# Brushless outrunner motor for crop-spraying drones

## Who and why
Small drone builders, repair shops and agricultural colleges order from our catalogue. They need a propeller motor for spraying multirotors that fits the frames and propellers they already have.

## Performance
- 4 kg hover thrust and 8 kg peak with a 28 inch propeller: 1.4 N m at 2,500 rpm and 2.8 N m at 3,500 rpm
- Torque: 1.8 N m steady, 3 N m briefly
- 100 rpm/V on twelve lithium cells (44.4 V), 850 W steady input
- Propeller tilting moment in hard manoeuvres: 5 N m

## Fit
- At most 100 mm across and 33 mm from mounting face to propeller face, leads excepted
- At most 420 g without leads
- Frame: a flat plate with clearance holes for M4 screws, four on a 40 mm circle and four on a 32 mm circle, staggered by 45°. Nothing may stand out below the mounting face.
- Propeller: M3 screws, four on a 30 mm circle and four on a 24 mm circle, staggered by 45°; 12 mm spigot needing a bore 12 mm deep
- Works with common sensorless three-phase controllers; three leads to solder, leaving at the side

## Use
- Outdoors up to 45 °C, in spray mist and dust
- Rotor balanced to ISO 21940 grade G 2.5 at 3,500 rpm
- A 30 N pull on a lead must not reach its solder joint
- A repair shop can change the bearings with hand tools and a heat gun

## Business
- 1,500 a year
- Factory cost about €70, catalogue price about €160
- We are a small machining and motor-winding shop. There is money for one dedicated hard tool, and we have two winders.

## Design

**What the propeller asks**

The steady case is 1.8 N m. The peak is 3 N m, with 80 N of lift and a 5 N m tilting moment. At 100 rpm/V the torque constant is 60 / (2π × 100) = 0.095 N m/A, so 1.8 N m takes 19 A. The 3 N m peak takes about 34 A, because the teeth begin to saturate.

**1. A wide, short stator: 81 mm across, 10.15 mm high**

Torque follows diameter squared times length. At 3 N m this core works at 3 / (2π × 0.0405² × 0.01015) = 29 kPa of air-gap shear, and at 17 kPa steady.

- *Taller:* everything but the stack takes 19.4 mm of height, so the 33 mm limit allows a 13.6 mm stack. Equal torque then needs a 70 mm stator. With slots of the same depth, they become about a sixth narrower and hold less copper.
- *Wider:* the 100 mm limit allows a stator of about 93 mm with a 7.7 mm stack. Half of each turn would then lie outside the slots, and the height saved is not needed.

**2. 36 teeth and 42 poles**

More poles mean less flux in each, so the steel behind them can be thin: a 2.0 mm yoke and a 1.3 mm rotor ring. With 24 teeth and 28 poles both would grow by half, adding about 30 g. The price of 42 poles is 1,225 Hz at 3,500 rpm, which calls for thin sheets: 29 of 0.35 mm M270-35A.

The magnets are NdFeB, 5 × 10 × 1.8 mm, and run 0.4 mm from the core. Their outward force goes into the steel ring, not into a glue joint in tension.

**3. A winding that two people can keep up with**

Two winders at 220 days each must finish 3.4 motors a day apiece. Each tooth gets 30 turns of a single 0.5 mm wire. Four teeth are wound from one unbroken length, so a motor has nine strings and 18 ends.

The phases are in delta, with three parallel strings each. All 18 ends meet at three corners, six to a lead; a star would add a fourth joint. With about 1 T in the gap, 2 × 120 turns × 0.933 × 1 T × 0.01015 m × 0.0405 m = 0.092 V s/rad, or 104 rpm/V.

Wire current density is 19 × 0.816 / √3 / 3 / 0.196 = 15 A/mm². Line-to-line resistance is about 0.075 Ω, so copper loss is 19² × 0.075 = 27 W cold and about 41 W at 150 °C. That needs moving air: five windows in the cap, and four curved slots and eight windows in the base.

**4. Cap and journal in one piece**

A separate 8 mm steel shaft would see 32 × 5,000 / (π × 8³) = 99 MPa. Steel can take that, but it adds a ground part and a press joint that works at every manoeuvre. Instead a 17 mm journal is turned on the 7075-T6 cap.

At its shoulder the propeller's 12 mm bore leaves a tube. The moment gives 5,000 / 363 mm³ = 14 MPa, or about 41 MPa at the 0.3 mm fillet. Anodised 6061-T6 endures only an estimated 50 to 65 MPa, a slim margin when the clamp adds a steady 26 MPa across the same section. By handbook fatigue strengths anodised 7075-T6 endures an estimated 50 × 159 / 97 = 82 MPa, twice the 41 MPa. Its bar costs more and resists spray less well.

**5. Two thin bearings, preloaded by a picked spacer**

Two sealed 6803 bearings sit either side of a 6.0 mm step in the base, with centres 11 mm apart. The moment puts 5 / 0.011 = 455 N on each, against a static rating taken as about 1,260 N.

A spacer about 0.1 mm shorter than the step draws the inner rings together and removes the play. It is picked from lengths 0.01 mm apart, so no shim is needed.

Lift runs from the journal through three M3 screws into a retainer, then through the lower bearing into the step. At 0.6 N m each screw gives 0.6 / (0.2 × 0.003) = 1,000 N, so 3 kN clamps the rings against 80 N of lift. The journal stops 0.4 mm inside the lower ring, so the retainer bears on the ring alone. The retainer ends 0.55 mm inside the mounting face.

**6. Torque into the frame and the propeller**

The core is glued to the base and clocked by a small key. If the glue failed, 3 N m would put 105 N on the key, about 30 MPa on the aluminium. On the rotor side each of five spokes carries 15 N at the rim, about 7 MPa at its root.

**7. Leads held before their joints**

The base's skirt lies 2.8 mm below the coils, which leaves room for 2.2 mm leads. They pass under the base's rim, which lies between them and the turning ring. Each bends through a ring of epoxy before its splice, which is meant to stop a pull there. A cable tie bundles them outside.

**8. Where the one hard tool goes**

The core needs 43,500 sheets a year, each with 36 slots, so the money buys the lamination die. A casting die for base or cap would need a second tool, and both would still need their seats turned. At 1,500 a year they are cut from bar.

**Making**

- Base of 6061-T6, cap of 7075-T6: turned, milled, anodised. Each piece's critical diameters are turned in one chucking, because the air gap depends on them.
- Laminations: stamped from strip with bonding varnish, stacked and baked. The core is coated with 0.15 mm of epoxy, leaving bore, foot and air-gap face bare.
- Coils: enamelled copper, hand-wound, varnished and baked.
- Magnet ring: S235 tube, turned, painted black.
- Spacer: 6061-T6, turned and graded by length.
- Retainer: 303 stainless, turned and drilled.
- Bought: bearings, magnets, screws, leads, sleeves, cable tie, resins.

**Assembly**

1. Wind the coated core, solder and sleeve the three joints, test, varnish and bake.
2. Bond the upper bearing into the base with a weak retaining compound, insert the picked spacer from below, and bond the lower bearing.
3. Lay epoxy paste over links and splices. Feed the leads out through their window and glue the core on its ledge, centred from the bearing seat.
4. Bond the ring to the cap, glue in the magnets, and balance with putty below them.
5. Lower the rotor in a guide against the magnets' pull; fit retainer and screws from below.

To change bearings, remove the screws and retainer, draw off the rotor, warm the tube to about 100 °C, when a drop of water boils on it, and drive the bearings out with a punch set in the spacer's notches.

**Check against the brief**

- Hover and peak thrust: to be tested. The 2.8 N m needed lies below the 3 N m peak. At 3,500 rpm the motor needs 35 V plus at most 34 × 0.075 = 2.6 V of cold winding drop, out of 44.4 V.
- 1.8 and 3 N m: to be tested for heat. The peak is for seconds only.
- 100 rpm/V: to be tested; estimated at 104.
- 850 W: 19 A × 44.4 V = 844 W by calculation, at full throttle; heat to be tested.
- 5 N m moment: to be tested in fatigue. The fillet sees about 41 MPa of the estimated 82 MPa that it endures, besides the clamp's steady 26 MPa. A break there throws the propeller.
- Diameter: met, 88 mm. Height: met, 29.5 mm.
- Mass: to be weighed. The pieces add up to about 380 g against the limit of 420 g, a margin of under a tenth on an estimate.
- Frame pattern and flush face: met, with four M4 on 40 mm and four on 32 mm, 45° apart, and the retainer 0.55 mm inside the face. The inner M4 threads cut into the bearing tube and leave 1.0 mm to the lower bearing seat.
- Propeller pattern and bore: the pattern is met, with four M3 on 30 mm and four on 24 mm, 45° apart. The bore is 12 mm deep and drawn at the spigot's own 12 mm; its tolerance after anodising must still be set, so that the spigot enters. In through holes, screws reaching more than 9.7 mm into the cap could touch the bearing tube and stop the motor in flight. So the holes are blind, with 5 mm of thread. The cap is 8.5 mm thick there, which adds about 7 g, and runs 1.2 mm above the tube. A longer screw bottoms before it clamps the propeller, so the catalogue gives 5 mm as the limit.
- Sensorless controller and side leads: met in layout; starting to be tested.
- Mist, dust and 45 °C: to be tested. The motor is open, and relies on bearing seals, varnish, epoxy, paint, plating and anodising.
- G 2.5: to be tested on every rotor. About 0.02 g at the ring is the tolerance.
- 30 N lead pull: to be tested. Epoxy hardly bonds to the leads' FEP, so the bends must hold them; if they slip, the FEP must be etched where the epoxy grips it.
- Bearing change: to be tested. The tube and the skirt are one piece of aluminium, so the heat that frees the bearings also reaches the 150 °C epoxy. The retaining compound is therefore a weak one, to be broken by a punch at about 100 °C; the step, not the bond, takes the lift. Its grade is still to be picked by trial: too strong, and it resists the punch; too weak, and the outer rings creep in a hot motor. New bearings have their own play, so they are sold with a set of graded spacers.
- 1,500 a year: the tool limit is met with one die; winding time is to be tested.
- Cost: not costed, so neither €70 nor the €160 price is shown. Material, bought pieces, machining and winding hours and the die's share must be added up before the price is printed. Bar stock, one die, single-strand coils and three joints serve it.

**Still open: a propeller thrown in flight**

The cap's strength at the fillet is an estimate until it has been tested in fatigue. That test, the choice of retaining compound, the tolerance of the propeller bore and the costing hold up release.

design.py (build123d, millimetres) builds the pieces and their assembly, and ends with product, the parts list, where each made piece names the folder of its shop programs. Its other words: bodies: what moves as one, the first standing still; joins: how the copies of a body hold; joints: a tree, each at 0 in the pose drawn; flexible: thin and springy; cables: drawn only; order: each copy with the way it comes from, and how far; show: about six seconds of the product at work; stands: false if it is held, hung or bolted down; mounted: what a wall, door or bench holds; part_of: the larger machine; in_place: wound, tied or threaded where it sits; carries: the load of its use; yearly: how many are made in a year; spec: the ratings, loads, sizes and flows of such a product; drives: what moves each axis; tools: tool points with their payload.

FILE: design.py
"""8110 flat outrunner motor for multirotors: 36 slots, 42 poles, 100 rpm/V on twelve lithium cells."""

from math import atan2, cos, degrees, hypot, pi, radians, sin, sqrt, tan

from build123d import *


# Ratings: 100 rpm/V is 0.095 N m/A, so 1.8 N m takes 19 A (15 A/mm2); 3 N m takes 34 A, since the teeth begin to saturate.
# A 28 inch propeller hovers with 4 kg at 1.4 N m and 2,500 rpm, and gives its peak of 8 kg at 2.8 N m and 3,500 rpm.
RPM_PER_VOLT, VOLTS, WATTS = 100, 44.4, 850
RATED_NM, PEAK_NM, THRUST_KG = 1.8, 3, 8
HUB_MOMENT_NM = 5  # the propeller's tilting moment in a hard manoeuvre

MOTOR_D = 88
HEIGHT = 29.5
EDGE = 0.3
LEAD_IN = 0.5
DRILL_POINT = 118
M3, M3_PITCH, M3_DRILL, M3_CLEAR = 3, 0.5, 2.5, 3.4
M4, M4_PITCH, M4_DRILL = 4, 0.7, 3.3
THREAD_MOUTH = 0.25
BOND_LINE = 0.02

# Button head screw, ISO 7380 M3
HEAD_D, HEAD_H, CROWN_D, HEX_KEY, HEX_DEPTH = 5.7, 1.65, 2.5, 2, 1.2

# Ball bearings 6803-2RS, ISO 15: a back-to-back pair at the two ends of the tube
BEARING_BORE, BEARING_D, BEARING_W = 17, 26, 5
INNER_RING_D, SEAL_BORE, SEAL_D, SEAL_SINK = 19.9, 20.3, 23.8, 0.2
BEARING_SEAT_D = BEARING_D + 0.02  # H7, with retaining compound
LOWER_BEARING_Z, UPPER_BEARING_Z = 3.5, 14.5
STEP_Z = LOWER_BEARING_Z + BEARING_W
PRELOAD_SHIFT = 0.05  # each inner ring is drawn so far toward the other, which takes up its play and preloads its balls
LOWER_RING_Z, UPPER_RING_Z = LOWER_BEARING_Z + PRELOAD_SHIFT, UPPER_BEARING_Z - PRELOAD_SHIFT
SHOULDER_Z = UPPER_RING_Z + BEARING_W

# Base: z = 0 is the mounting face, +x the window that the leads leave by
BASE_ANGLE = 190
MOUNT_FACE_D = 46
ARMS, ARM_ANGLE, ARM_TIP_Z = 8, 10, 4
BASE_RIM_BORE, BASE_RIM_Z, BASE_RIM_TOP = 81.5, 5.8, 8.5
SKIRT_D, SKIRT_CORNER = 68, 2.5
SKIRT_TOP = 4.5  # leaves room for the leads between the arms and the coils
FLOOR_Z = 4.5  # one diameter of thread for the mounting screws
TUBE_D, TUBE_TOP = 30, 19.8
STEP_BORE = 24
CARRIER_BORE, STATOR_BORE = 54, 57
SEAT_D = STATOR_BORE - 0.1  # the core is centred from the bearing seat while its glue cures
LEDGE_D, STACK_Z = 60, 9.7  # sets the core level with the magnets
UNDERCUT_D, UNDERCUT_W = SEAT_D - 0.3, 0.8  # lets the core's sharp bore lie flat on the ledge
VENTS, VENT_CIRCLE, VENT_W, VENT_ARC, VENT_TOP = 4, 52, 5, 64, 5.5
MOUNT_HOLES, MOUNT_OUTER, MOUNT_INNER = 4, 40, 32  # ISO metric M4, for the drone's motor mount
MOUNT_STAGGER = 180 / MOUNT_HOLES
MOUNT_TAP_DEPTH, MOUNT_DRILL_DEPTH = 10.5, 12.5
KEY_ANGLE, KEYWAY_D, KEY_D, KEY_CIRCLE = 30, 3, 2.8, 59

# Stator core
STATOR_D, TEETH = 81, 36
SHEET, LAMINATIONS = 0.35, 29  # a sheet more or less sets the stack to 10 within 0.2
STACK = SHEET * LAMINATIONS
YOKE_D = 61
TOOTH_W = 2.7
SHOE_W, SHOE_X = 5.2, 39.3
SLOT_CORNER = 0.25
TOOTH_PITCH = 360 / TEETH
CORE_COAT = 0.15  # thickness of the green epoxy
BARE_TOP_D = 57.8
BARE_FOOT_D = LEDGE_D + 0.2  # bare steel lies on the ledge

# Coils: 30 turns of enamelled wire, out along the tooth and back, which fill 40% of the slot between yoke and shoe
WIRE_D, LAYER_TURNS = 0.5, 15
COIL_INSET = 0.45
COIL_FROM, COIL_TO = YOKE_D / 2 + COIL_INSET, SHOE_X - COIL_INSET
LAYER_STEP, COIL_SWELL = 0.53, 0.15
COIL_SINK, TAIL = 0.4, 1.2
FIRST_LAYER_R = hypot(TOOTH_W / 2 + CORE_COAT, COIL_SINK + CORE_COAT) + WIRE_D / 2  # drawn tight over the coated corners
COIL_R = FIRST_LAYER_R + LAYER_STEP + COIL_SWELL + WIRE_D / 2

# Rotor cap: +x is a spoke
CAP_ANGLE = 3.7
HUB_D, HUB_FACE_D, CAP_BORE = 39, 40, 12
SPOKES, SPOKE_TIP_W, SPOKE_FLARE, SPOKE_ROOT_R = 5, 13.4, 5, 4
SPOKE_TIP_Z = 25.5
SCALLOP_D, SCALLOP_CIRCLE = 12, 93.5
CAP_RIM_BORE, CAP_RIM_Z, CAP_RIM_TOP = 80, 21.5, 23.8
HUB_EDGE_Z = 26.5
SPOKE_BEND_D = 48
PAD_D, PAD_Z = 35, 21  # deep enough for blind holes, and 1.2 above the bearing tube
BOSS_D = 19.5  # bears on the inner ring only
CAP_BORE_DEPTH = 12
PROP_HOLES, PROP_OUTER, PROP_INNER, PROP_ANGLE = 4, 30, 24, -18  # ISO metric M3, for the propeller
PROP_STAGGER = 180 / PROP_HOLES
PROP_TAP_DEPTH, PROP_DRILL_DEPTH = 5, 6.5  # blind, so that no screw reaches the bearing tube
FINGER_BORE, FINGER_Z, POCKET_W = 83.6, 19, 5.1
RIM_RELIEF_D, RIM_RELIEF_Z = 82.4, 20.8  # clears the coated shoes by 0.8 above and 0.7 outside

# Magnet ring and magnets
RING_Z = 9
RING_H = CAP_RIM_Z - RING_Z
AIR_GAP = 0.4
POLES, MAGNET_W, MAGNET_T, MAGNET_H, MAGNET_TOP = 42, 5, 1.8, 10, 19.8
MAGNET_BORE = STATOR_D + 2 * AIR_GAP
RING_BORE = MAGNET_BORE + 2 * MAGNET_T
REGISTER_D = RING_BORE - 0.06  # bonded
RING_EDGE = 0.2
PUTTY_ARC, PUTTY_H, PUTTY_T = 14, 0.6, 1.4

# Journal, spacer and retainer: three screws clamp both inner rings and the spacer against the cap's shoulder
JOURNAL_D = BEARING_BORE - 0.01  # g5; the aluminium grows into the rings as the motor warms
JOURNAL_FILLET = 0.3  # within the ring's chamfer
CLAMP_GAP = 0.4  # the journal ends inside the lower ring, so the retainer bears on the ring alone, even with the narrowest rings
JOURNAL_Z = LOWER_RING_Z + CLAMP_GAP
RECESS_D, RECESS_DEPTH = 5, 1.5
SPACER_BORE, SPACER_D, SPACER_COLLAR_D, SPACER_COLLAR_W = BEARING_BORE + 0.1, BOSS_D, 23.4, 1.5
SPACER_Z = LOWER_RING_Z + BEARING_W
SPACER_L = UPPER_RING_Z - SPACER_Z
NOTCH_W, NOTCH_DEPTH = 4.5, 1.8
RETAINER_D, RETAINER_CHAMFER = 21, 0.6
RETAINER_T, RETAINER_LAND = 3, 0.4
RETAINER_Z = LOWER_RING_Z - RETAINER_T
PILOT_D, PILOT_L = RECESS_D - 0.1, 1.4
SCREWS, SCREW_CIRCLE, COUNTERBORE_D, COUNTERBORE_DEPTH, COUNTERBORE_EDGE = 3, 11, 6.2, 1.8, 0.2
SCREW_L, SCREW_TAP_DEPTH, SCREW_DRILL_DEPTH = 8, 7.5, 9

# Leads and cable tie: the leads come in under the rim, rise, and turn in between the base and the coils
SIDES = (-1, 0, 1)
LEAD_D, LEAD_PITCH, LEAD_Z = 2.2, 2.7, 3.5
BRAID_D = 3.6  # the tie squeezes it to the leads' pitch; drawn smooth
LEAD_BEND_R, LEAD_BEND_STEPS, LEAD_RISE = 9, 4, 14.5
LEAD_RUNS = (36.3, 34.2, 36.6)  # the radius at which each lead comes out of its bend
BRAID_STARTS = (6, 2, 3)  # the point of each lead's way inward at which its braid ends
LEAD_FAN_X, LEAD_FAN, LEAD_SWERVE = 74, 2.5, -2.5
BRAID_END_X, BARE_L, TIP_D, TIP_L = 120, 15, 1.5, 5
TIE_X, TIE_W, TIE_T = 46, 2.5, 1
TIE_HEAD, TIE_HEAD_R = (4.4, 3.8, 4.4), 1.6

# Splices: they lie round the skirt under the coils, sleeved, and bedded in epoxy with the leads and the links
SPLICE_ANGLES, SPLICE_R, SPLICE_Z, SPLICE_APPROACH = (-48, 21, 56), 33.5, 5.9, 25
SPLICE_D, SPLICE_L, BUNDLE_D = LEAD_D, 4, 1.6
SLEEVE_T, SLEEVE_LAP = 0.25, 3
ANCHOR_TOP, ANCHOR_BAND_D, ANCHOR_PAD_D, ANCHOR_BEFORE, ANCHOR_BEYOND = 8.2, 71.4, 77, 12, 18

# Winding: the 12-slot, 14-pole pattern three times over, in delta. Each phase has three parallel
# strings of four coils, 120 turns in series. A string is (teeth, from joint, to joint); minus is reversed.
STRINGS = {"A": ((1, -2, -7, 8), 0, 1), "B": ((5, -6, -11, 12), 1, 2), "C": ((-3, 4, 9, -10), 2, 0)}
PATTERN = 12
GROUPS = TEETH // PATTERN
LINK_Z, LINK_BEND_R, LINK_R, LINK_PITCH, LINK_STEP = 7, 1.5, 30.75, 0.55, 30
LINK_LOOP, LINK_LOOP_R = 2.5, 34.85  # an end runs so far past its sleeve, and out to this radius, to turn back into it

ON_FLOOR = (Align.CENTER, Align.CENTER, Align.MIN)


def polar(r, angle):
    return r * cos(radians(angle)), r * sin(radians(angle))


def turned(point, angle):
    (x, y), (c, s) = point[:2], polar(1, angle)
    return (x * c - y * s, x * s + y * c, *point[2:])


def circles(part, d, z):
    """The round edges of diameter d about the axis at height z."""
    return part.edges().filter_by(GeomType.CIRCLE).filter_by(
        lambda e: abs(e.radius - d / 2) < 1e-3 and (e.arc_center - Vector(0, 0, z)).length < 1e-3)


def point_length(d):
    return d / 2 / tan(radians(DRILL_POINT / 2))


def base_window():
    """The opening between two arms, open to the outside."""
    half = (360 / ARMS - ARM_ANGLE) / 2
    with BuildSketch() as window:
        Polygon((0, 0), polar(MOTOR_D, -half), polar(MOTOR_D, half), align=None)
        Circle(SKIRT_D / 2, mode=Mode.SUBTRACT)
        fillet(window.vertices().sort_by(Axis.X)[:2], SKIRT_CORNER)
    return window.sketch


def make_base():
    with BuildPart() as base:
        with BuildSketch(Plane.XZ):
            Polygon((BEARING_SEAT_D / 2, 0), (MOUNT_FACE_D / 2, 0), (MOTOR_D / 2, ARM_TIP_Z),
                    (MOTOR_D / 2, BASE_RIM_TOP), (BASE_RIM_BORE / 2, BASE_RIM_TOP), (BASE_RIM_BORE / 2, SKIRT_TOP),
                    (LEDGE_D / 2, SKIRT_TOP), (LEDGE_D / 2, STACK_Z), (UNDERCUT_D / 2, STACK_Z),
                    (UNDERCUT_D / 2, STACK_Z + UNDERCUT_W), (SEAT_D / 2, STACK_Z + UNDERCUT_W), (SEAT_D / 2, TUBE_TOP),
                    (CARRIER_BORE / 2, TUBE_TOP), (CARRIER_BORE / 2, FLOOR_Z), (TUBE_D / 2, FLOOR_Z), (TUBE_D / 2, TUBE_TOP),
                    (BEARING_SEAT_D / 2, TUBE_TOP), (BEARING_SEAT_D / 2, UPPER_BEARING_Z), (STEP_BORE / 2, UPPER_BEARING_Z),
                    (STEP_BORE / 2, STEP_Z), (BEARING_SEAT_D / 2, STEP_Z), align=None)
        revolve(axis=Axis.Z)
        chamfer(circles(base, TUBE_D, TUBE_TOP) + circles(base, BEARING_SEAT_D, 0), LEAD_IN)
        chamfer(circles(base, BEARING_SEAT_D, TUBE_TOP) + circles(base, SEAT_D, TUBE_TOP)
                + circles(base, CARRIER_BORE, TUBE_TOP) + circles(base, MOTOR_D, BASE_RIM_TOP), EDGE)

        # Eight windows; the arms between them stand proud of the rim
        with BuildSketch():
            with PolarLocations(0, ARMS):
                add(base_window())
        extrude(amount=BASE_RIM_Z, mode=Mode.SUBTRACT)

        # Four curved vents, which run under the foot of the stator carrier
        with BuildSketch():
            with PolarLocations(0, VENTS, MOUNT_STAGGER):
                SlotArc(CenterArc((0, 0), VENT_CIRCLE / 2, -VENT_ARC / 2, VENT_ARC, mode=Mode.PRIVATE), VENT_W)
        extrude(amount=VENT_TOP, mode=Mode.SUBTRACT)

        # Mounting face: 4 x M4 on 40 and 4 x M4 on 32; the inner threads graze the bearing tube
        with PolarLocations(MOUNT_OUTER / 2, MOUNT_HOLES):
            Cylinder(M4 / 2, FLOOR_Z, align=ON_FLOOR, mode=Mode.SUBTRACT)
            Cone(M4 / 2 + THREAD_MOUTH, M4 / 2, THREAD_MOUTH, align=ON_FLOOR, mode=Mode.SUBTRACT)
        with PolarLocations(MOUNT_INNER / 2, MOUNT_HOLES, MOUNT_STAGGER):
            Cylinder(M4 / 2, MOUNT_TAP_DEPTH, align=ON_FLOOR, mode=Mode.SUBTRACT)
            Cone(M4 / 2 + THREAD_MOUTH, M4 / 2, THREAD_MOUTH, align=ON_FLOOR, mode=Mode.SUBTRACT)
            Cylinder(M4_DRILL / 2, MOUNT_DRILL_DEPTH, align=ON_FLOOR, mode=Mode.SUBTRACT)
            with Locations((0, 0, MOUNT_DRILL_DEPTH)):
                Cone(M4_DRILL / 2, 0, point_length(M4_DRILL), align=ON_FLOOR, mode=Mode.SUBTRACT)

        # Keyway that clocks the core and carries its torque
        with Locations((*polar(KEY_CIRCLE / 2, KEY_ANGLE), STACK_Z)):
            Cylinder(KEYWAY_D / 2, TUBE_TOP, align=ON_FLOOR, mode=Mode.SUBTRACT)
    return base.part


def slot_corners():
    """A winding slot that lies along +x, from its opening round to its opening."""
    tooth_side = [(STATOR_D / 2 + EDGE, SHOE_W / 2), (SHOE_X, SHOE_W / 2), (SHOE_X, TOOTH_W / 2), (YOKE_D / 2, TOOTH_W / 2)]
    lower = [turned(corner, -TOOTH_PITCH / 2) for corner in tooth_side]
    return lower + [(x, -y) for x, y in reversed(lower)]


def winding_slot():
    with BuildSketch() as slot:
        Polygon(*reversed(slot_corners()), align=None)
        fillet(slot.vertices().sort_by(Axis.X)[:-2], SLOT_CORNER)
    return slot.sketch


def core_outline(slot, bore):
    with BuildSketch() as outline:
        Circle(STATOR_D / 2)
        Circle(bore / 2, mode=Mode.SUBTRACT)
        with PolarLocations(0, TEETH, TOOTH_PITCH / 2):
            add(slot, mode=Mode.SUBTRACT)
    return outline.sketch


def make_lamination():
    sheet = core_outline(winding_slot(), STATOR_BORE)
    with BuildPart() as lamination:
        with BuildSketch():
            add(sheet)
            with Locations(polar(KEY_CIRCLE / 2, KEY_ANGLE)):  # key
                Circle(KEY_D / 2)
        extrude(amount=SHEET)
    return lamination.part


def make_core_insulation():
    """Epoxy over both ends of the stack and through every slot; bore, foot and air-gap face stay bare. z = 0 is the stack's underside."""
    slot = winding_slot()
    coated, steel = core_outline(offset(slot, -CORE_COAT), BARE_TOP_D), core_outline(slot, STATOR_BORE)
    with BuildPart() as insulation:
        with BuildSketch(Plane.XY.offset(-CORE_COAT)):
            add(coated)
        extrude(amount=STACK + 2 * CORE_COAT)
        with BuildSketch():
            add(steel)
        extrude(amount=STACK, mode=Mode.SUBTRACT)
        with BuildSketch():
            Circle(BARE_FOOT_D / 2)
        extrude(amount=-CORE_COAT, mode=Mode.SUBTRACT)
    return insulation.part


def coil_legs():
    """Where the wire runs through the two slots, in winding order: (along the tooth, across it). The second layer ends short of the first tail."""
    count = 2 * LAYER_TURNS
    shares = [k / (count - 1) for k in range(count)]
    out = [(COIL_FROM + (COIL_TO - COIL_FROM) * share, FIRST_LAYER_R * (-1) ** k) for k, share in enumerate(shares)]
    back = [(COIL_TO + (out[1][0] - COIL_TO) * share, (FIRST_LAYER_R + LAYER_STEP + COIL_SWELL * sin(pi * share)) * (-1) ** k) for k, share in enumerate(shares)]
    return out + back


def make_coil():
    """z = 0 is the underside of the stack; both tails point down at the tooth's root."""
    legs = coil_legs()
    with BuildPart() as coil:
        with BuildLine() as wire:
            for k, leg in enumerate(legs):
                low, high = -TAIL if k in (0, len(legs) - 1) else COIL_SINK, STACK - COIL_SINK
                z_in, z_out, way = (low, high, 1) if k % 2 == 0 else (high, low, -1)
                Line((*leg, z_in), (*leg, z_out))
                if k < len(legs) - 1:
                    TangentArc((*leg, z_out), (*legs[k + 1], z_out), tangent=(0, 0, way))
        with BuildSketch(Plane.XY.offset(-TAIL)):
            with Locations(legs[0]):
                Circle(WIRE_D / 2)
        sweep(path=wire.wire())
    return coil.part


def spoke_half_width(x):
    return SPOKE_TIP_W / 2 - (MOTOR_D / 2 - x) * tan(radians(SPOKE_FLARE))


def cap_windows():
    """The five openings between the spokes, open to the outside."""
    with BuildSketch() as windows:
        Circle(MOTOR_D / 2 + 2)
        Circle(HUB_D / 2, mode=Mode.SUBTRACT)
        with PolarLocations(0, SPOKES):
            Polygon(*[(x, side * spoke_half_width(x)) for x, side in ((0, -1), (MOTOR_D, -1), (MOTOR_D, 1), (0, 1))], align=None, mode=Mode.SUBTRACT)
        fillet([v for v in windows.vertices() if hypot(v.X, v.Y) < HUB_D / 2 + 0.01], SPOKE_ROOT_R)
    return windows.sketch


def make_rotor_cap():
    floor_z = HEIGHT - CAP_BORE_DEPTH
    with BuildPart() as cap:
        with BuildSketch(Plane.XZ):
            Polygon((0, JOURNAL_Z), (JOURNAL_D / 2, JOURNAL_Z), (JOURNAL_D / 2, SHOULDER_Z), (BOSS_D / 2, SHOULDER_Z),
                    (BOSS_D / 2, PAD_Z), (PAD_D / 2, PAD_Z), (PAD_D / 2, HUB_EDGE_Z), (SPOKE_BEND_D / 2, HUB_EDGE_Z),
                    (CAP_RIM_BORE / 2, CAP_RIM_TOP), (CAP_RIM_BORE / 2, RIM_RELIEF_Z), (RIM_RELIEF_D / 2, RIM_RELIEF_Z),
                    (RIM_RELIEF_D / 2, MAGNET_TOP), (FINGER_BORE / 2, MAGNET_TOP),
                    (FINGER_BORE / 2, FINGER_Z), (REGISTER_D / 2, FINGER_Z), (REGISTER_D / 2, CAP_RIM_Z),
                    (MOTOR_D / 2, CAP_RIM_Z), (MOTOR_D / 2, SPOKE_TIP_Z), (HUB_FACE_D / 2, HEIGHT), (CAP_BORE / 2, HEIGHT),
                    (CAP_BORE / 2, floor_z), (0, floor_z), align=None)
        revolve(axis=Axis.Z)
        fillet(circles(cap, JOURNAL_D, SHOULDER_Z), JOURNAL_FILLET)
        chamfer(circles(cap, CAP_BORE, HEIGHT) + circles(cap, JOURNAL_D, JOURNAL_Z), LEAD_IN)
        chamfer(circles(cap, REGISTER_D, FINGER_Z), EDGE)

        # End of the journal: a recess for the retainer's pilot, and 3 x M3 for its screws
        with Locations(Plane(origin=(0, 0, JOURNAL_Z), x_dir=(1, 0, 0), z_dir=(0, 0, -1))):
            CounterSinkHole(RECESS_D / 2, RECESS_D / 2 + EDGE, RECESS_DEPTH, 90)
            with PolarLocations(SCREW_CIRCLE / 2, SCREWS):
                CounterSinkHole(M3 / 2, M3 / 2 + THREAD_MOUTH, SCREW_TAP_DEPTH, 90)
                Hole(M3_DRILL / 2, SCREW_DRILL_DEPTH)
        with Locations((0, 0, JOURNAL_Z + SCREW_DRILL_DEPTH)), PolarLocations(SCREW_CIRCLE / 2, SCREWS):
            Cone(M3_DRILL / 2, 0, point_length(M3_DRILL), align=ON_FLOOR, mode=Mode.SUBTRACT)

        # Five windows, and a scallop in each spoke's tip, down to the top of the rim
        with BuildSketch(Plane.XY.offset(CAP_RIM_TOP)):
            add(cap_windows())
            with PolarLocations(SCALLOP_CIRCLE / 2, SPOKES):
                Circle(SCALLOP_D / 2)
        extrude(amount=HEIGHT, mode=Mode.SUBTRACT)

        # A pocket for each magnet; the fingers between them space and drive the poles
        with BuildSketch(Plane.XY.offset(FINGER_Z)):
            with PolarLocations(RING_BORE / 2, POLES):
                Rectangle(POCKET_W, POCKET_W)
        extrude(amount=MAGNET_TOP - FINGER_Z, mode=Mode.SUBTRACT)

        # Propeller face: 4 x M3 on 30 and 4 x M3 on 24
        with Locations((0, 0, HEIGHT)):
            for circle, angle in ((PROP_OUTER, PROP_ANGLE), (PROP_INNER, PROP_ANGLE + PROP_STAGGER)):
                with PolarLocations(circle / 2, PROP_HOLES, angle):
                    CounterSinkHole(M3 / 2, M3 / 2 + THREAD_MOUTH, PROP_TAP_DEPTH, 90)
                    Hole(M3_DRILL / 2, PROP_DRILL_DEPTH)
                    with Locations((0, 0, -PROP_DRILL_DEPTH)):
                        Cone(M3_DRILL / 2, 0, point_length(M3_DRILL), rotation=(180, 0, 0), align=ON_FLOOR, mode=Mode.SUBTRACT)
    return cap.part


def make_magnet_ring():
    with BuildPart() as ring:
        with BuildSketch():
            Circle(MOTOR_D / 2)
            Circle(RING_BORE / 2, mode=Mode.SUBTRACT)
        extrude(amount=RING_H)
        chamfer(ring.edges().filter_by(GeomType.CIRCLE), RING_EDGE)
    return ring.part


def make_magnet():
    with BuildPart() as magnet:
        with BuildSketch():
            Circle(RING_BORE / 2 - BOND_LINE)
            Circle(MAGNET_BORE / 2, mode=Mode.SUBTRACT)
            Rectangle(MOTOR_D, MAGNET_W, align=(Align.MIN, Align.CENTER), mode=Mode.INTERSECT)
        extrude(amount=MAGNET_H)
    return magnet.part


def make_balancing_putty():
    with BuildPart() as putty:
        with BuildSketch(Plane.XZ):
            with Locations((RING_BORE / 2, 0)):
                Rectangle(PUTTY_T, PUTTY_H, align=(Align.MAX, Align.MAX))
        revolve(axis=Axis.Z, revolution_arc=PUTTY_ARC)
    return putty.part


def make_spacer():
    """Between the inner rings, and shorter than the base's step, which sets the preload. The collar centres it in the
    base until the journal comes; the notches let a punch reach the rings when the bearings are changed."""
    with BuildPart() as spacer:
        Cylinder(SPACER_D / 2, SPACER_L, align=ON_FLOOR)
        with Locations((0, 0, SPACER_L / 2)):
            Cylinder(SPACER_COLLAR_D / 2, SPACER_COLLAR_W)
        Hole(SPACER_BORE / 2)
        chamfer(circles(spacer, SPACER_BORE, 0) + circles(spacer, SPACER_BORE, SPACER_L), EDGE)
        with Locations((0, 0, 0), (0, 0, SPACER_L - NOTCH_DEPTH)):
            Box(SPACER_COLLAR_D, NOTCH_W, NOTCH_DEPTH, align=ON_FLOOR, mode=Mode.SUBTRACT)
    return spacer.part


def make_retainer():
    """The land bears on the inner ring only, and the pilot enters the journal."""
    with BuildPart() as retainer:
        Cylinder(RETAINER_D / 2, RETAINER_T - RETAINER_LAND, align=ON_FLOOR)
        Cylinder(BOSS_D / 2, RETAINER_T, align=ON_FLOOR)
        Cylinder(PILOT_D / 2, RETAINER_T + PILOT_L, align=ON_FLOOR)
        chamfer(circles(retainer, RETAINER_D, 0), RETAINER_CHAMFER)
        chamfer(circles(retainer, PILOT_D, RETAINER_T + PILOT_L), EDGE)
        with PolarLocations(SCREW_CIRCLE / 2, SCREWS):
            Cylinder(M3_CLEAR / 2, RETAINER_T, align=ON_FLOOR, mode=Mode.SUBTRACT)
            Cylinder(COUNTERBORE_D / 2, COUNTERBORE_DEPTH, align=ON_FLOOR, mode=Mode.SUBTRACT)
            Cone(COUNTERBORE_D / 2 + COUNTERBORE_EDGE, COUNTERBORE_D / 2, COUNTERBORE_EDGE, align=ON_FLOOR, mode=Mode.SUBTRACT)
    return retainer.part


def make_ring(bore, outside, width):
    with BuildPart() as ring:
        with BuildSketch():
            Circle(outside / 2)
            Circle(bore / 2, mode=Mode.SUBTRACT)
        extrude(amount=width)
    return ring.part


def make_bearing_inner():
    with BuildPart() as ring:
        add(make_ring(BEARING_BORE, INNER_RING_D, BEARING_W))
        chamfer(circles(ring, BEARING_BORE, 0) + circles(ring, BEARING_BORE, BEARING_W), EDGE)
    return ring.part


def make_bearing_outer():
    """The outer ring with its balls and both seals."""
    with BuildPart() as ring:
        add(make_ring(SEAL_BORE, BEARING_D, BEARING_W))
        chamfer(circles(ring, BEARING_D, 0) + circles(ring, BEARING_D, BEARING_W), EDGE)
        with Locations((0, 0, 0), (0, 0, BEARING_W - SEAL_SINK)):
            Cylinder(SEAL_D / 2, SEAL_SINK, align=ON_FLOOR, mode=Mode.SUBTRACT)
    return ring.part


def make_retainer_screw():
    with BuildPart() as screw:
        with BuildSketch(Plane.XZ):
            with BuildLine():
                Polyline((CROWN_D / 2, HEAD_H), (0, HEAD_H), (0, -SCREW_L), (M3 / 2 - EDGE, -SCREW_L),
                         (M3 / 2, EDGE - SCREW_L), (M3 / 2, 0), (HEAD_D / 2, 0), (HEAD_D / 2, EDGE))
                RadiusArc((HEAD_D / 2, EDGE), (CROWN_D / 2, HEAD_H), -M3)
            make_face()
        revolve(axis=Axis.Z)
        with BuildSketch(Plane.XY.offset(HEAD_H)):
            RegularPolygon(HEX_KEY / 2, 6, major_radius=False)
        extrude(amount=-HEX_DEPTH, mode=Mode.SUBTRACT)
    return screw.part


def make_cable_tie():
    """Closed round the three leads, which run along x, and cut off at its head."""
    span = len(SIDES) * LEAD_PITCH
    with BuildPart() as tie:
        with BuildSketch(Plane.YZ):
            SlotOverall(span + 2 * TIE_T, LEAD_PITCH + 2 * TIE_T)
            SlotOverall(span, LEAD_PITCH, mode=Mode.SUBTRACT)
        extrude(amount=TIE_W / 2, both=True)
        with BuildPart() as head:
            with Locations((0, -(span + TIE_HEAD[1] + TIE_T) / 2, 0)):
                Box(*TIE_HEAD)
            fillet(head.edges(), TIE_HEAD_R)
    return tie.part


def make_splice():
    """The lead comes from -x: six ends of the winding are twisted round its strands and filled with solder."""
    with BuildPart() as splice:
        with BuildSketch(Plane.YZ):
            Circle(SPLICE_D / 2)
        extrude(amount=SPLICE_L / 2, both=True)
    return splice.part


SLEEVE_END = SPLICE_L / 2 + SLEEVE_LAP


def sleeve_outline(wall):
    return [(x, d / 2 + wall) for x, d in ((-SLEEVE_END, LEAD_D), (SPLICE_L / 2, SPLICE_D), (SPLICE_L / 2 + SLEEVE_LAP / 3, BUNDLE_D), (SLEEVE_END, BUNDLE_D))]


def make_splice_sleeve():
    """Heat-shrink over the splice, which laps as far onto the lead's insulation as onto the enamel of the six ends."""
    with BuildPart() as sleeve:
        with BuildSketch():
            Polygon(*sleeve_outline(0), *reversed(sleeve_outline(SLEEVE_T)), align=None)
        revolve(axis=Axis.X)
    return sleeve.part


def moved(point, direction, length):
    return tuple(v + length * w for v, w in zip(point, direction))


def along(r, angle, z, sense):
    """A point, and the direction round the axis there."""
    return (*polar(r, angle), z), turned((0, sense, 0), angle)


def sign(value):
    return 1 if value > 0 else -1


def on_splice(angle, x):
    """The point x along the splice that lies at this angle, and the direction away from its lead."""
    middle, ahead = along(SPLICE_R, angle, SPLICE_Z, sign(angle))
    return moved(middle, ahead, x), ahead


SPLICE_PLACES = [Location(on_splice(angle, 0)[0], (0, 0, angle + 90 * sign(angle))) for angle in SPLICE_ANGLES]


def lead_way(side):
    """From the tie to the splice's sleeve: the outer leads turn left and right over an arm, the middle one onto the skirt."""
    angle, run_r = SPLICE_ANGLES[SIDES.index(side)], LEAD_RUNS[SIDES.index(side)]
    sense = sign(angle)
    y = abs(side) * LEAD_PITCH + LEAD_BEND_R
    x = sqrt((run_r + LEAD_BEND_R) ** 2 - y ** 2)
    way = [((TIE_X, side * LEAD_PITCH, LEAD_Z), (-1, 0, 0))]
    for k in range(LEAD_BEND_STEPS + 1 if side else LEAD_BEND_STEPS):
        bend = atan2(x, y) * k / LEAD_BEND_STEPS
        climbed, half = pi * min((TIE_X - x + LEAD_BEND_R * bend) / LEAD_RISE, 1), (SPLICE_Z - LEAD_Z) / 2
        way.append(((x - LEAD_BEND_R * sin(bend), sense * (y - LEAD_BEND_R * cos(bend)), LEAD_Z + half * (1 - cos(climbed))),
                    (-cos(bend), sense * sin(bend), half * pi / LEAD_RISE * sin(climbed))))
    if side:
        way.append(along(run_r, angle - sense * SPLICE_APPROACH, SPLICE_Z, sense))
    return way + [on_splice(angle, -SLEEVE_END)]


def sector(d, start, stop):
    with BuildSketch() as wedge:
        with BuildLine():
            CenterArc((0, 0), d / 2, start, stop - start)
            Polyline(polar(d / 2, stop), (0, 0), polar(d / 2, start))
        make_face()
    return wedge.sketch


def make_lead_anchor():
    """A bead of epoxy between the skirt and the coils. It holds every link and end off the base and seals the splices;
    each lead runs through it in a bend, over the base's metal, so a pull or a bending of the lead ends before its splice."""
    with BuildPart() as sleeved:
        with BuildSketch():
            Polygon((-SLEEVE_END, 0), (SLEEVE_END, 0), *reversed(sleeve_outline(SLEEVE_T)), align=None)
        revolve(axis=Axis.X)
    arm = 180 / ARMS
    patches = [sector(ANCHOR_BAND_D, SPLICE_ANGLES[0] - ANCHOR_BEYOND, -ANCHOR_BEFORE), sector(ANCHOR_BAND_D, ANCHOR_BEFORE, SPLICE_ANGLES[-1] + ANCHOR_BEYOND),
               *[sector(ANCHOR_PAD_D, side * arm - ARM_ANGLE / 2, side * arm + ARM_ANGLE / 2) for side in (-1, 1)]]
    with BuildPart() as anchor:
        with BuildSketch(Plane.XY.offset(SKIRT_TOP)):
            Circle(SKIRT_D / 2)
            add(patches)
            Circle(LEDGE_D / 2 + BOND_LINE, mode=Mode.SUBTRACT)
        extrude(amount=ANCHOR_TOP - SKIRT_TOP)

        # It rises between the heads of the coils
        with Locations((0, 0, STACK_Z + COIL_SINK)), PolarLocations(STATOR_BORE / 2, TEETH):
            Cylinder(COIL_R, (STATOR_D - STATOR_BORE) / 2, rotation=(0, 90, 0), align=ON_FLOOR, mode=Mode.SUBTRACT)

        # The three sleeves and the three leads lie in it; the fine wires have no room drawn
        with Locations(*SPLICE_PLACES):
            add(sleeved.part, mode=Mode.SUBTRACT)
        for side in SIDES:
            points, directions = zip(*lead_way(side))
            with BuildLine() as path:
                Spline(*points, tangents=directions)
            with BuildSketch(Plane(points[0], z_dir=directions[0])):
                Circle(LEAD_D / 2)
            sweep(path=path.wire(), mode=Mode.SUBTRACT)
    return anchor.part


if __name__ == "__main__":
    fixed, turning = Rot(0, 0, BASE_ANGLE), Rot(0, 0, CAP_ANGLE)
    lamination, coil, magnet, screw = make_lamination(), make_coil(), make_magnet(), make_retainer_screw()
    inner, outer = make_bearing_inner(), make_bearing_outer()
    poles = [turning * Rot(0, 0, 360 * k / POLES) * Pos(0, 0, MAGNET_TOP - MAGNET_H) for k in range(POLES)]
    screw_seats = [turning * Pos(*polar(SCREW_CIRCLE / 2, 360 * k / SCREWS), RETAINER_Z + COUNTERBORE_DEPTH) * Rot(180, 0, 0) for k in range(SCREWS)]
    splice, sleeve = make_splice(), make_splice_sleeve()
    assembly = Compound(children=[
        fixed * make_base(),  # Base-1
        *[fixed * Pos(0, 0, STACK_Z + k * SHEET) * lamination for k in range(LAMINATIONS)],  # Lamination
        fixed * Pos(0, 0, STACK_Z) * make_core_insulation(),  # Core insulation-1
        *[fixed * Rot(0, 0, k * TOOTH_PITCH) * Pos(0, 0, STACK_Z) * coil for k in range(TEETH)],  # Coil
        *[fixed * place * splice for place in SPLICE_PLACES],  # Solder splice
        *[fixed * place * sleeve for place in SPLICE_PLACES],  # Splice sleeve
        fixed * make_lead_anchor(),  # Lead anchor-1
        fixed * Pos(TIE_X, 0, LEAD_Z) * make_cable_tie(),  # Cable tie-1
        *[Pos(0, 0, z) * outer for z in (LOWER_BEARING_Z, UPPER_BEARING_Z)],  # Bearing outer ring
        *[Pos(0, 0, z) * inner for z in (LOWER_RING_Z, UPPER_RING_Z)],  # Bearing inner ring
        Pos(0, 0, SPACER_Z) * make_spacer(),  # Bearing spacer-1
        turning * make_rotor_cap(),  # Rotor cap-1
        Pos(0, 0, RING_Z) * make_magnet_ring(),  # Magnet ring-1
        *[place * magnet for place in poles[0::2]],  # North magnet
        *[place * magnet for place in poles[1::2]],  # South magnet
        turning * Pos(0, 0, MAGNET_TOP - MAGNET_H) * make_balancing_putty(),  # Balancing putty-1
        turning * Pos(0, 0, RETAINER_Z) * make_retainer(),  # Retainer-1
        *[place * screw for place in screw_seats],  # Retainer screw
    ])


def copies(name, count):
    return [f"{name}-{k + 1}" for k in range(count)]


def cable(d, finish, way):
    """way: points and directions in the base's frame."""
    return {"d": d, "finish": finish, "through": [["stator", turned(at, BASE_ANGLE), turned(to, BASE_ANGLE)] for at, to in way]}


def backward(way):
    return [(at, tuple(-v for v in to)) for at, to in reversed(way)]


def lead(side):
    """A lead from its splice to the end of its braid, in the braid through the tie and beyond, then without it, then its tinned tip."""
    inside = lead_way(side)
    braid_from = BRAID_STARTS[SIDES.index(side)]
    fan_y = side * (LEAD_PITCH + LEAD_FAN) + LEAD_SWERVE
    slope = (fan_y - side * LEAD_PITCH) / (LEAD_FAN_X - TIE_X - TIE_W)
    ahead = turned((1, 0, 0), degrees(atan2(slope, 1)))
    end = (BRAID_END_X, fan_y + slope * (BRAID_END_X - LEAD_FAN_X), BRAID_D / 2)
    stripped, tip = (moved(end, ahead, length) for length in (BARE_L, BARE_L + TIP_L))
    tied = ((TIE_X + TIE_W, side * LEAD_PITCH, LEAD_Z), (1, 0, 0))
    return [cable(LEAD_D, "black rubber", backward(inside[braid_from:] + [on_splice(SPLICE_ANGLES[SIDES.index(side)], -SPLICE_L / 2)])),
            cable(LEAD_PITCH, "black fabric", backward(inside[:braid_from + 1]) + [tied]),
            cable(BRAID_D, "black fabric", [tied, ((LEAD_FAN_X, fan_y, BRAID_D / 2), ahead), (end, ahead)]),
            cable(LEAD_D, "black rubber", [(end, ahead), (stripped, ahead)]), cable(TIP_D, "tin", [(stripped, ahead), (tip, ahead)])]


def tail(tooth, leaving):
    """The angle and radius of the tail by which the current enters or leaves a tooth's coil."""
    x, y = coil_legs()[-1 if leaving == (tooth > 0) else 0]
    return (abs(tooth) - 1) * TOOTH_PITCH + degrees(atan2(y, x)), hypot(x, y)


def drop(angle, r, sense):
    """From a tail down to the level of the links, and round in the given sense."""
    return [((*polar(r, angle), STACK_Z - TAIL), (0, 0, -1)), along(r, angle + sense * degrees(LINK_BEND_R / r), LINK_Z, sense)]


def track(start, stop, sense, column, row):
    """Round the skirt in one lane of the bundle; nothing if the way is too short to reach it."""
    steps = int(abs(stop - start) / LINK_STEP) + 1
    lane = [along(LINK_R + column * LINK_PITCH, start + (stop - start) * k / steps, LINK_Z - row * LINK_PITCH, sense) for k in range(steps + 1)]
    return lane if sense * (stop - start) > 0 else []


def link(a, b, column):
    """From one coil to the next of its string, close under the coils."""
    (start, r0), (stop, r1) = tail(a, True), tail(b, False)
    return drop(start, r0, 1) + track(start + TOOTH_PITCH, stop - TOOTH_PITCH, 1, column, 0) + backward(drop(stop, r1, -1))


def mouth_angle(joint):
    x, y, _ = on_splice(SPLICE_ANGLES[joint], SLEEVE_END)[0]
    return degrees(atan2(y, x))


def string_end(turn, r, joint, strand):
    """From a tail that lies turn degrees past the mouth of its sleeve, round the skirt and into the splice as one of six strands.
    The first three go back and the last three go on; those that come from behind the sleeve turn in a loop."""
    angle, home = SPLICE_ANGLES[joint], mouth_angle(joint)
    sense, row = (-1, strand + 1) if strand < GROUPS else (1, 2 * GROUPS - strand)
    start = home + turn - (360 if sense > 0 else 0)
    looped = sense == sign(angle)
    out, up = polar(WIRE_D, 180 / GROUPS * (2 - row))
    spread = turned((out if looped else -out, 0, up), angle)
    sleeved = backward([(moved(at, spread, 1), ahead) for at, ahead in (on_splice(angle, SPLICE_L / 2), on_splice(angle, SLEEVE_END))])
    stop = home + sense * (degrees(LINK_LOOP / SPLICE_R) if looped else -TOOTH_PITCH)
    way = drop(start, r, sense) + track(start + sense * TOOTH_PITCH, stop, sense, joint, row)
    if looped:
        (near, ahead), (far, back) = way[-1], along(LINK_LOOP_R, stop, SPLICE_Z + up, -sense)
        across = tuple(b - a for a, b in zip(near, far))
        way += [(moved(moved(near, across, 0.5), ahead, hypot(*across) / 2), tuple(v / hypot(*across) for v in across)), (far, back)]
    return way + sleeved


def winding():
    """The wire between the coils, on the base side: three links in each string, and its two ends."""
    ways, ends = [], [[] for _ in SIDES]
    for group in range(GROUPS):
        for phase, (teeth, first, last) in enumerate(STRINGS.values()):
            teeth = [t + sign(t) * PATTERN * group for t in teeth]
            ways += [link(a, b, phase) for a, b in zip(teeth, teeth[1:])]
            for joint, (angle, r) in ((first, tail(teeth[0], False)), (last, tail(teeth[-1], True))):
                ends[joint].append(((angle - mouth_angle(joint)) % 360, r))
    ways += [string_end(*end, joint, strand) for joint, six in enumerate(ends) for strand, end in enumerate(sorted(six))]
    return [cable(WIRE_D, "copper", way) for way in ways]


CORE, COILS = copies("Lamination", LAMINATIONS), copies("Coil", TEETH)
MAGNETS = copies("North magnet", POLES // 2) + copies("South magnet", POLES // 2)
RETAINER_SCREWS, SPLICES, SLEEVES = copies("Retainer screw", SCREWS), copies("Solder splice", len(SIDES)), copies("Splice sleeve", len(SIDES))
UP, DOWN = [0, 0, 1], [0, 0, -1]

product = {
    "name": "8110 outrunner motor for multirotors",
    "yearly": 1500,
    "pieces": {
        "Base": {"folder": "base", "material": "aluminium 6061-T6", "finish": "matt anodised aluminium"},
        # The strip comes with its bonding varnish; the sheets are stacked and baked into one core
        "Lamination": {"folder": "lamination", "material": "electrical steel M270-35A", "finish": "steel"},
        # Sprayed onto the bonded core, with bore, foot and air-gap face masked, and fused at 180 C; tested at 500 V before winding
        "Core insulation": {"bought": "green epoxy resin powder, class H, fused on the core", "material": "resin", "finish": "#3d4f1e plastic", "grams": 2.6},
        # Enamelled wire, class 200, wound by hand on the insulated teeth, four coils from one unbroken wire, then dipped in
        # varnish with the core and baked; the wire bender's program gives the winder's path
        "Coil": {"folder": "coil", "material": "copper", "finish": "copper", "flexible": True},
        "Solder splice": {"bought": "lead-free solder SAC305, on the twisted wire ends", "material": "tin", "finish": "tin", "grams": 0.13},
        "Splice sleeve": {"bought": "heat-shrink sleeve 3.2/1.6, PVDF, 175 C", "material": "PVDF", "finish": "black rubber", "grams": 0.03, "flexible": True},
        "Lead anchor": {"bought": "black non-sag epoxy resin potting compound, 150 C", "material": "resin", "finish": "black plastic", "grams": 3},
        "Cable tie": {"bought": "cable tie 2.5 x 100", "material": "PA6", "finish": "white plastic", "grams": 0.2},
        "Bearing outer ring": {"bought": "BEARING 6803", "finish": "blackened steel"},
        "Bearing inner ring": {"bought": "BEARING 6803"},
        # Faced in steps of 0.01, and picked at assembly so that the end play just vanishes: 10 to 40 N of preload
        "Bearing spacer": {"folder": "spacer", "material": "aluminium 6061-T6", "finish": "aluminium"},
        "Rotor cap": {"folder": "rotor_cap", "material": "aluminium 7075-T6", "finish": "matt anodised aluminium",
                      "threads": [{"male": False, "d": M3, "pitch": M3_PITCH, "from": [*polar(SCREW_CIRCLE / 2, 360 * k / SCREWS), JOURNAL_Z],
                                   "to": [*polar(SCREW_CIRCLE / 2, 360 * k / SCREWS), JOURNAL_Z + SCREW_TAP_DEPTH]} for k in range(SCREWS)]},
        "Magnet ring": {"folder": "magnet_ring", "material": "mild steel S235", "finish": "black paint"},
        "North magnet": {"bought": "NdFeB arc magnet N45SH 10 x 5 x 1.8, north inside", "material": "NdFeB", "finish": "nickel", "grams": 0.67},
        "South magnet": {"bought": "NdFeB arc magnet N45SH 10 x 5 x 1.8, south inside", "material": "NdFeB", "finish": "nickel", "grams": 0.67},
        # Each rotor gets as much as it needs, where it needs it
        "Balancing putty": {"bought": "epoxy balancing putty", "material": "epoxy", "finish": "blue plastic", "grams": 0.03},
        "Retainer": {"folder": "retainer", "material": "stainless steel 303", "finish": "stainless steel"},
        "Retainer screw": {"bought": f"ISO7380 M3x{SCREW_L}", "finish": "stainless steel"},  # A2-70, 0.6 N m, with threadlocker: 3 kN through the rings
    },
    "bodies": {
        "stator": ["Base-1"],
        "rotor": ["Rotor cap-1", "Magnet ring-1", *MAGNETS, "Balancing putty-1", *copies("Bearing inner ring", 2),
                  "Bearing spacer-1", "Retainer-1", *RETAINER_SCREWS],
    },
    # Thrust runs from the cap's journal through the three screws, the retainer and the lower bearing into the step of the base.
    # Torque runs from the magnets through their glue, the ring and the fingers into the cap, and from the core through
    # its glue and its key into the base. The journal carries no torque but the bearings' drag.
    "joins": [
        *[[sheet, "Base-1", "glue"] for sheet in CORE],
        *[[a, b, "glue"] for a, b in zip(CORE, CORE[1:])],
        *[["Core insulation-1", sheet, "glue"] for sheet in (CORE[0], CORE[-1])],
        *[[coil, "Core insulation-1", "glue"] for coil in COILS],  # wound tight round its tooth; the baked varnish bonds it there
        *[[sleeve, splice, "press"] for sleeve, splice in zip(SLEEVES, SPLICES)],  # shrunk on with hot air
        *[["Lead anchor-1", other, "glue"] for other in ("Base-1", *SLEEVES)],
        *[[ring, "Base-1", "glue"] for ring in copies("Bearing outer ring", 2)],  # weak retaining compound, to be broken by a punch at about 100 C
        ["Magnet ring-1", "Rotor cap-1", "glue"],
        *[[magnet, "Magnet ring-1", "glue"] for magnet in MAGNETS],
        ["Balancing putty-1", "Magnet ring-1", "glue"],
    ],
    "joints": [{"name": "rotor", "type": "hinge", "on": "stator", "moves": "rotor", "at": [0, 0, UPPER_BEARING_Z], "axis": UP}],
    "drives": [{"joint": "rotor", "by": ["Coil-1", "North magnet-1"], "rated": RATED_NM, "peak": PEAK_NM,
                "speed": round(RPM_PER_VOLT * VOLTS * 6), "brake": False}],
    # The payload is the propeller's peak thrust, which pulls upward
    "tools": [{"on": "Rotor cap-1", "at": [0, 0, HEIGHT], "payload_kg": THRUST_KG}],
    # Supply: one three-phase rail from an outside sensorless controller on twelve lithium cells, 44.4 V (50.4 V full),
    # 19 A steady and 34 A briefly, by three stranded 16 AWG FEP leads with tinned ends. Each lead is spliced to one corner
    # of the delta. The motor has no brake, encoder, board or stop button; the controller limits the current and disarms it.
    "cables": [*lead(-1), *lead(0), *lead(1), *winding()],
    "order": [
        {"put": ["Base-1"]},
        {"put": ["Bearing outer ring-2", "Bearing inner ring-2"], "from": UP, "travel": 15},
        {"put": ["Bearing spacer-1"], "from": DOWN, "travel": 20},
        {"put": ["Bearing outer ring-1", "Bearing inner ring-1"], "from": DOWN, "travel": 15},
        {"group": "wound stator", "steps": [
            {"put": CORE[:1]},
            *[{"put": [sheet], "from": UP, "travel": 5} for sheet in CORE[1:]],
            {"put": ["Core insulation-1"], "in_place": "poured"},  # a powder, sprayed on and fused
            *[{"put": [coil], "in_place": "wound"} for coil in COILS],
            {"put": SPLICES, "in_place": "poured"},  # soldered with an iron
            {"put": SLEEVES, "in_place": "threaded"},  # the stator is then tested, dipped in varnish and baked
            {"put": ["Lead anchor-1"], "in_place": "poured"}]},  # a paste, dispensed over links, sleeves and leads
        {"put": ["@wound stator"], "from": UP, "travel": 25},  # leads first, out through their window, and down onto the ledge while the paste is wet
        {"put": ["Cable tie-1"], "in_place": "tied"},
        {"group": "rotor bell", "steps": [
            {"put": ["Rotor cap-1"]},
            {"put": ["Magnet ring-1"], "from": DOWN, "travel": 20},
            {"put": MAGNETS, "from": DOWN, "travel": 20},
            {"put": ["Balancing putty-1"], "in_place": "poured"}]},  # a paste, pressed in with a spatula
        {"put": ["@rotor bell"], "from": UP, "travel": 30},  # in a guide, against the magnets' pull
        {"put": ["Retainer-1"], "from": DOWN, "travel": 10},
        {"put": RETAINER_SCREWS, "from": DOWN, "travel": 12},
    ],
    "show": [{"move": {"rotor": 360}, "seconds": 2}, {"move": {"rotor": 1800}, "seconds": 4, "steady": True}],
    "carries": [{"on": ["Rotor cap-1"], "newtons": 10 * THRUST_KG, "way": UP}],
    "spec": {"grams": 380,
             "size": [None, MOTOR_D, HEIGHT], "volts": VOLTS, "watts": WATTS,
             "mates": [["Base-1", f"PCD {MOUNT_OUTER}"], ["Base-1", f"PCD {MOUNT_INNER}"], ["Rotor cap-1", f"PCD {PROP_OUTER}"], ["Rotor cap-1", f"PCD {PROP_INNER}"]],
             "loads": [{"joint": "rotor", "newton_metres": PEAK_NM},
                       {"on": "Rotor cap-1", "newtons": 10 * THRUST_KG, "way": UP, "at": [100 * HUB_MOMENT_NM / THRUST_KG, 0, HEIGHT]}]},
    "stands": False,
    "mounted": ["Base-1"],
    "part_of": "crop-spraying multirotor",
}
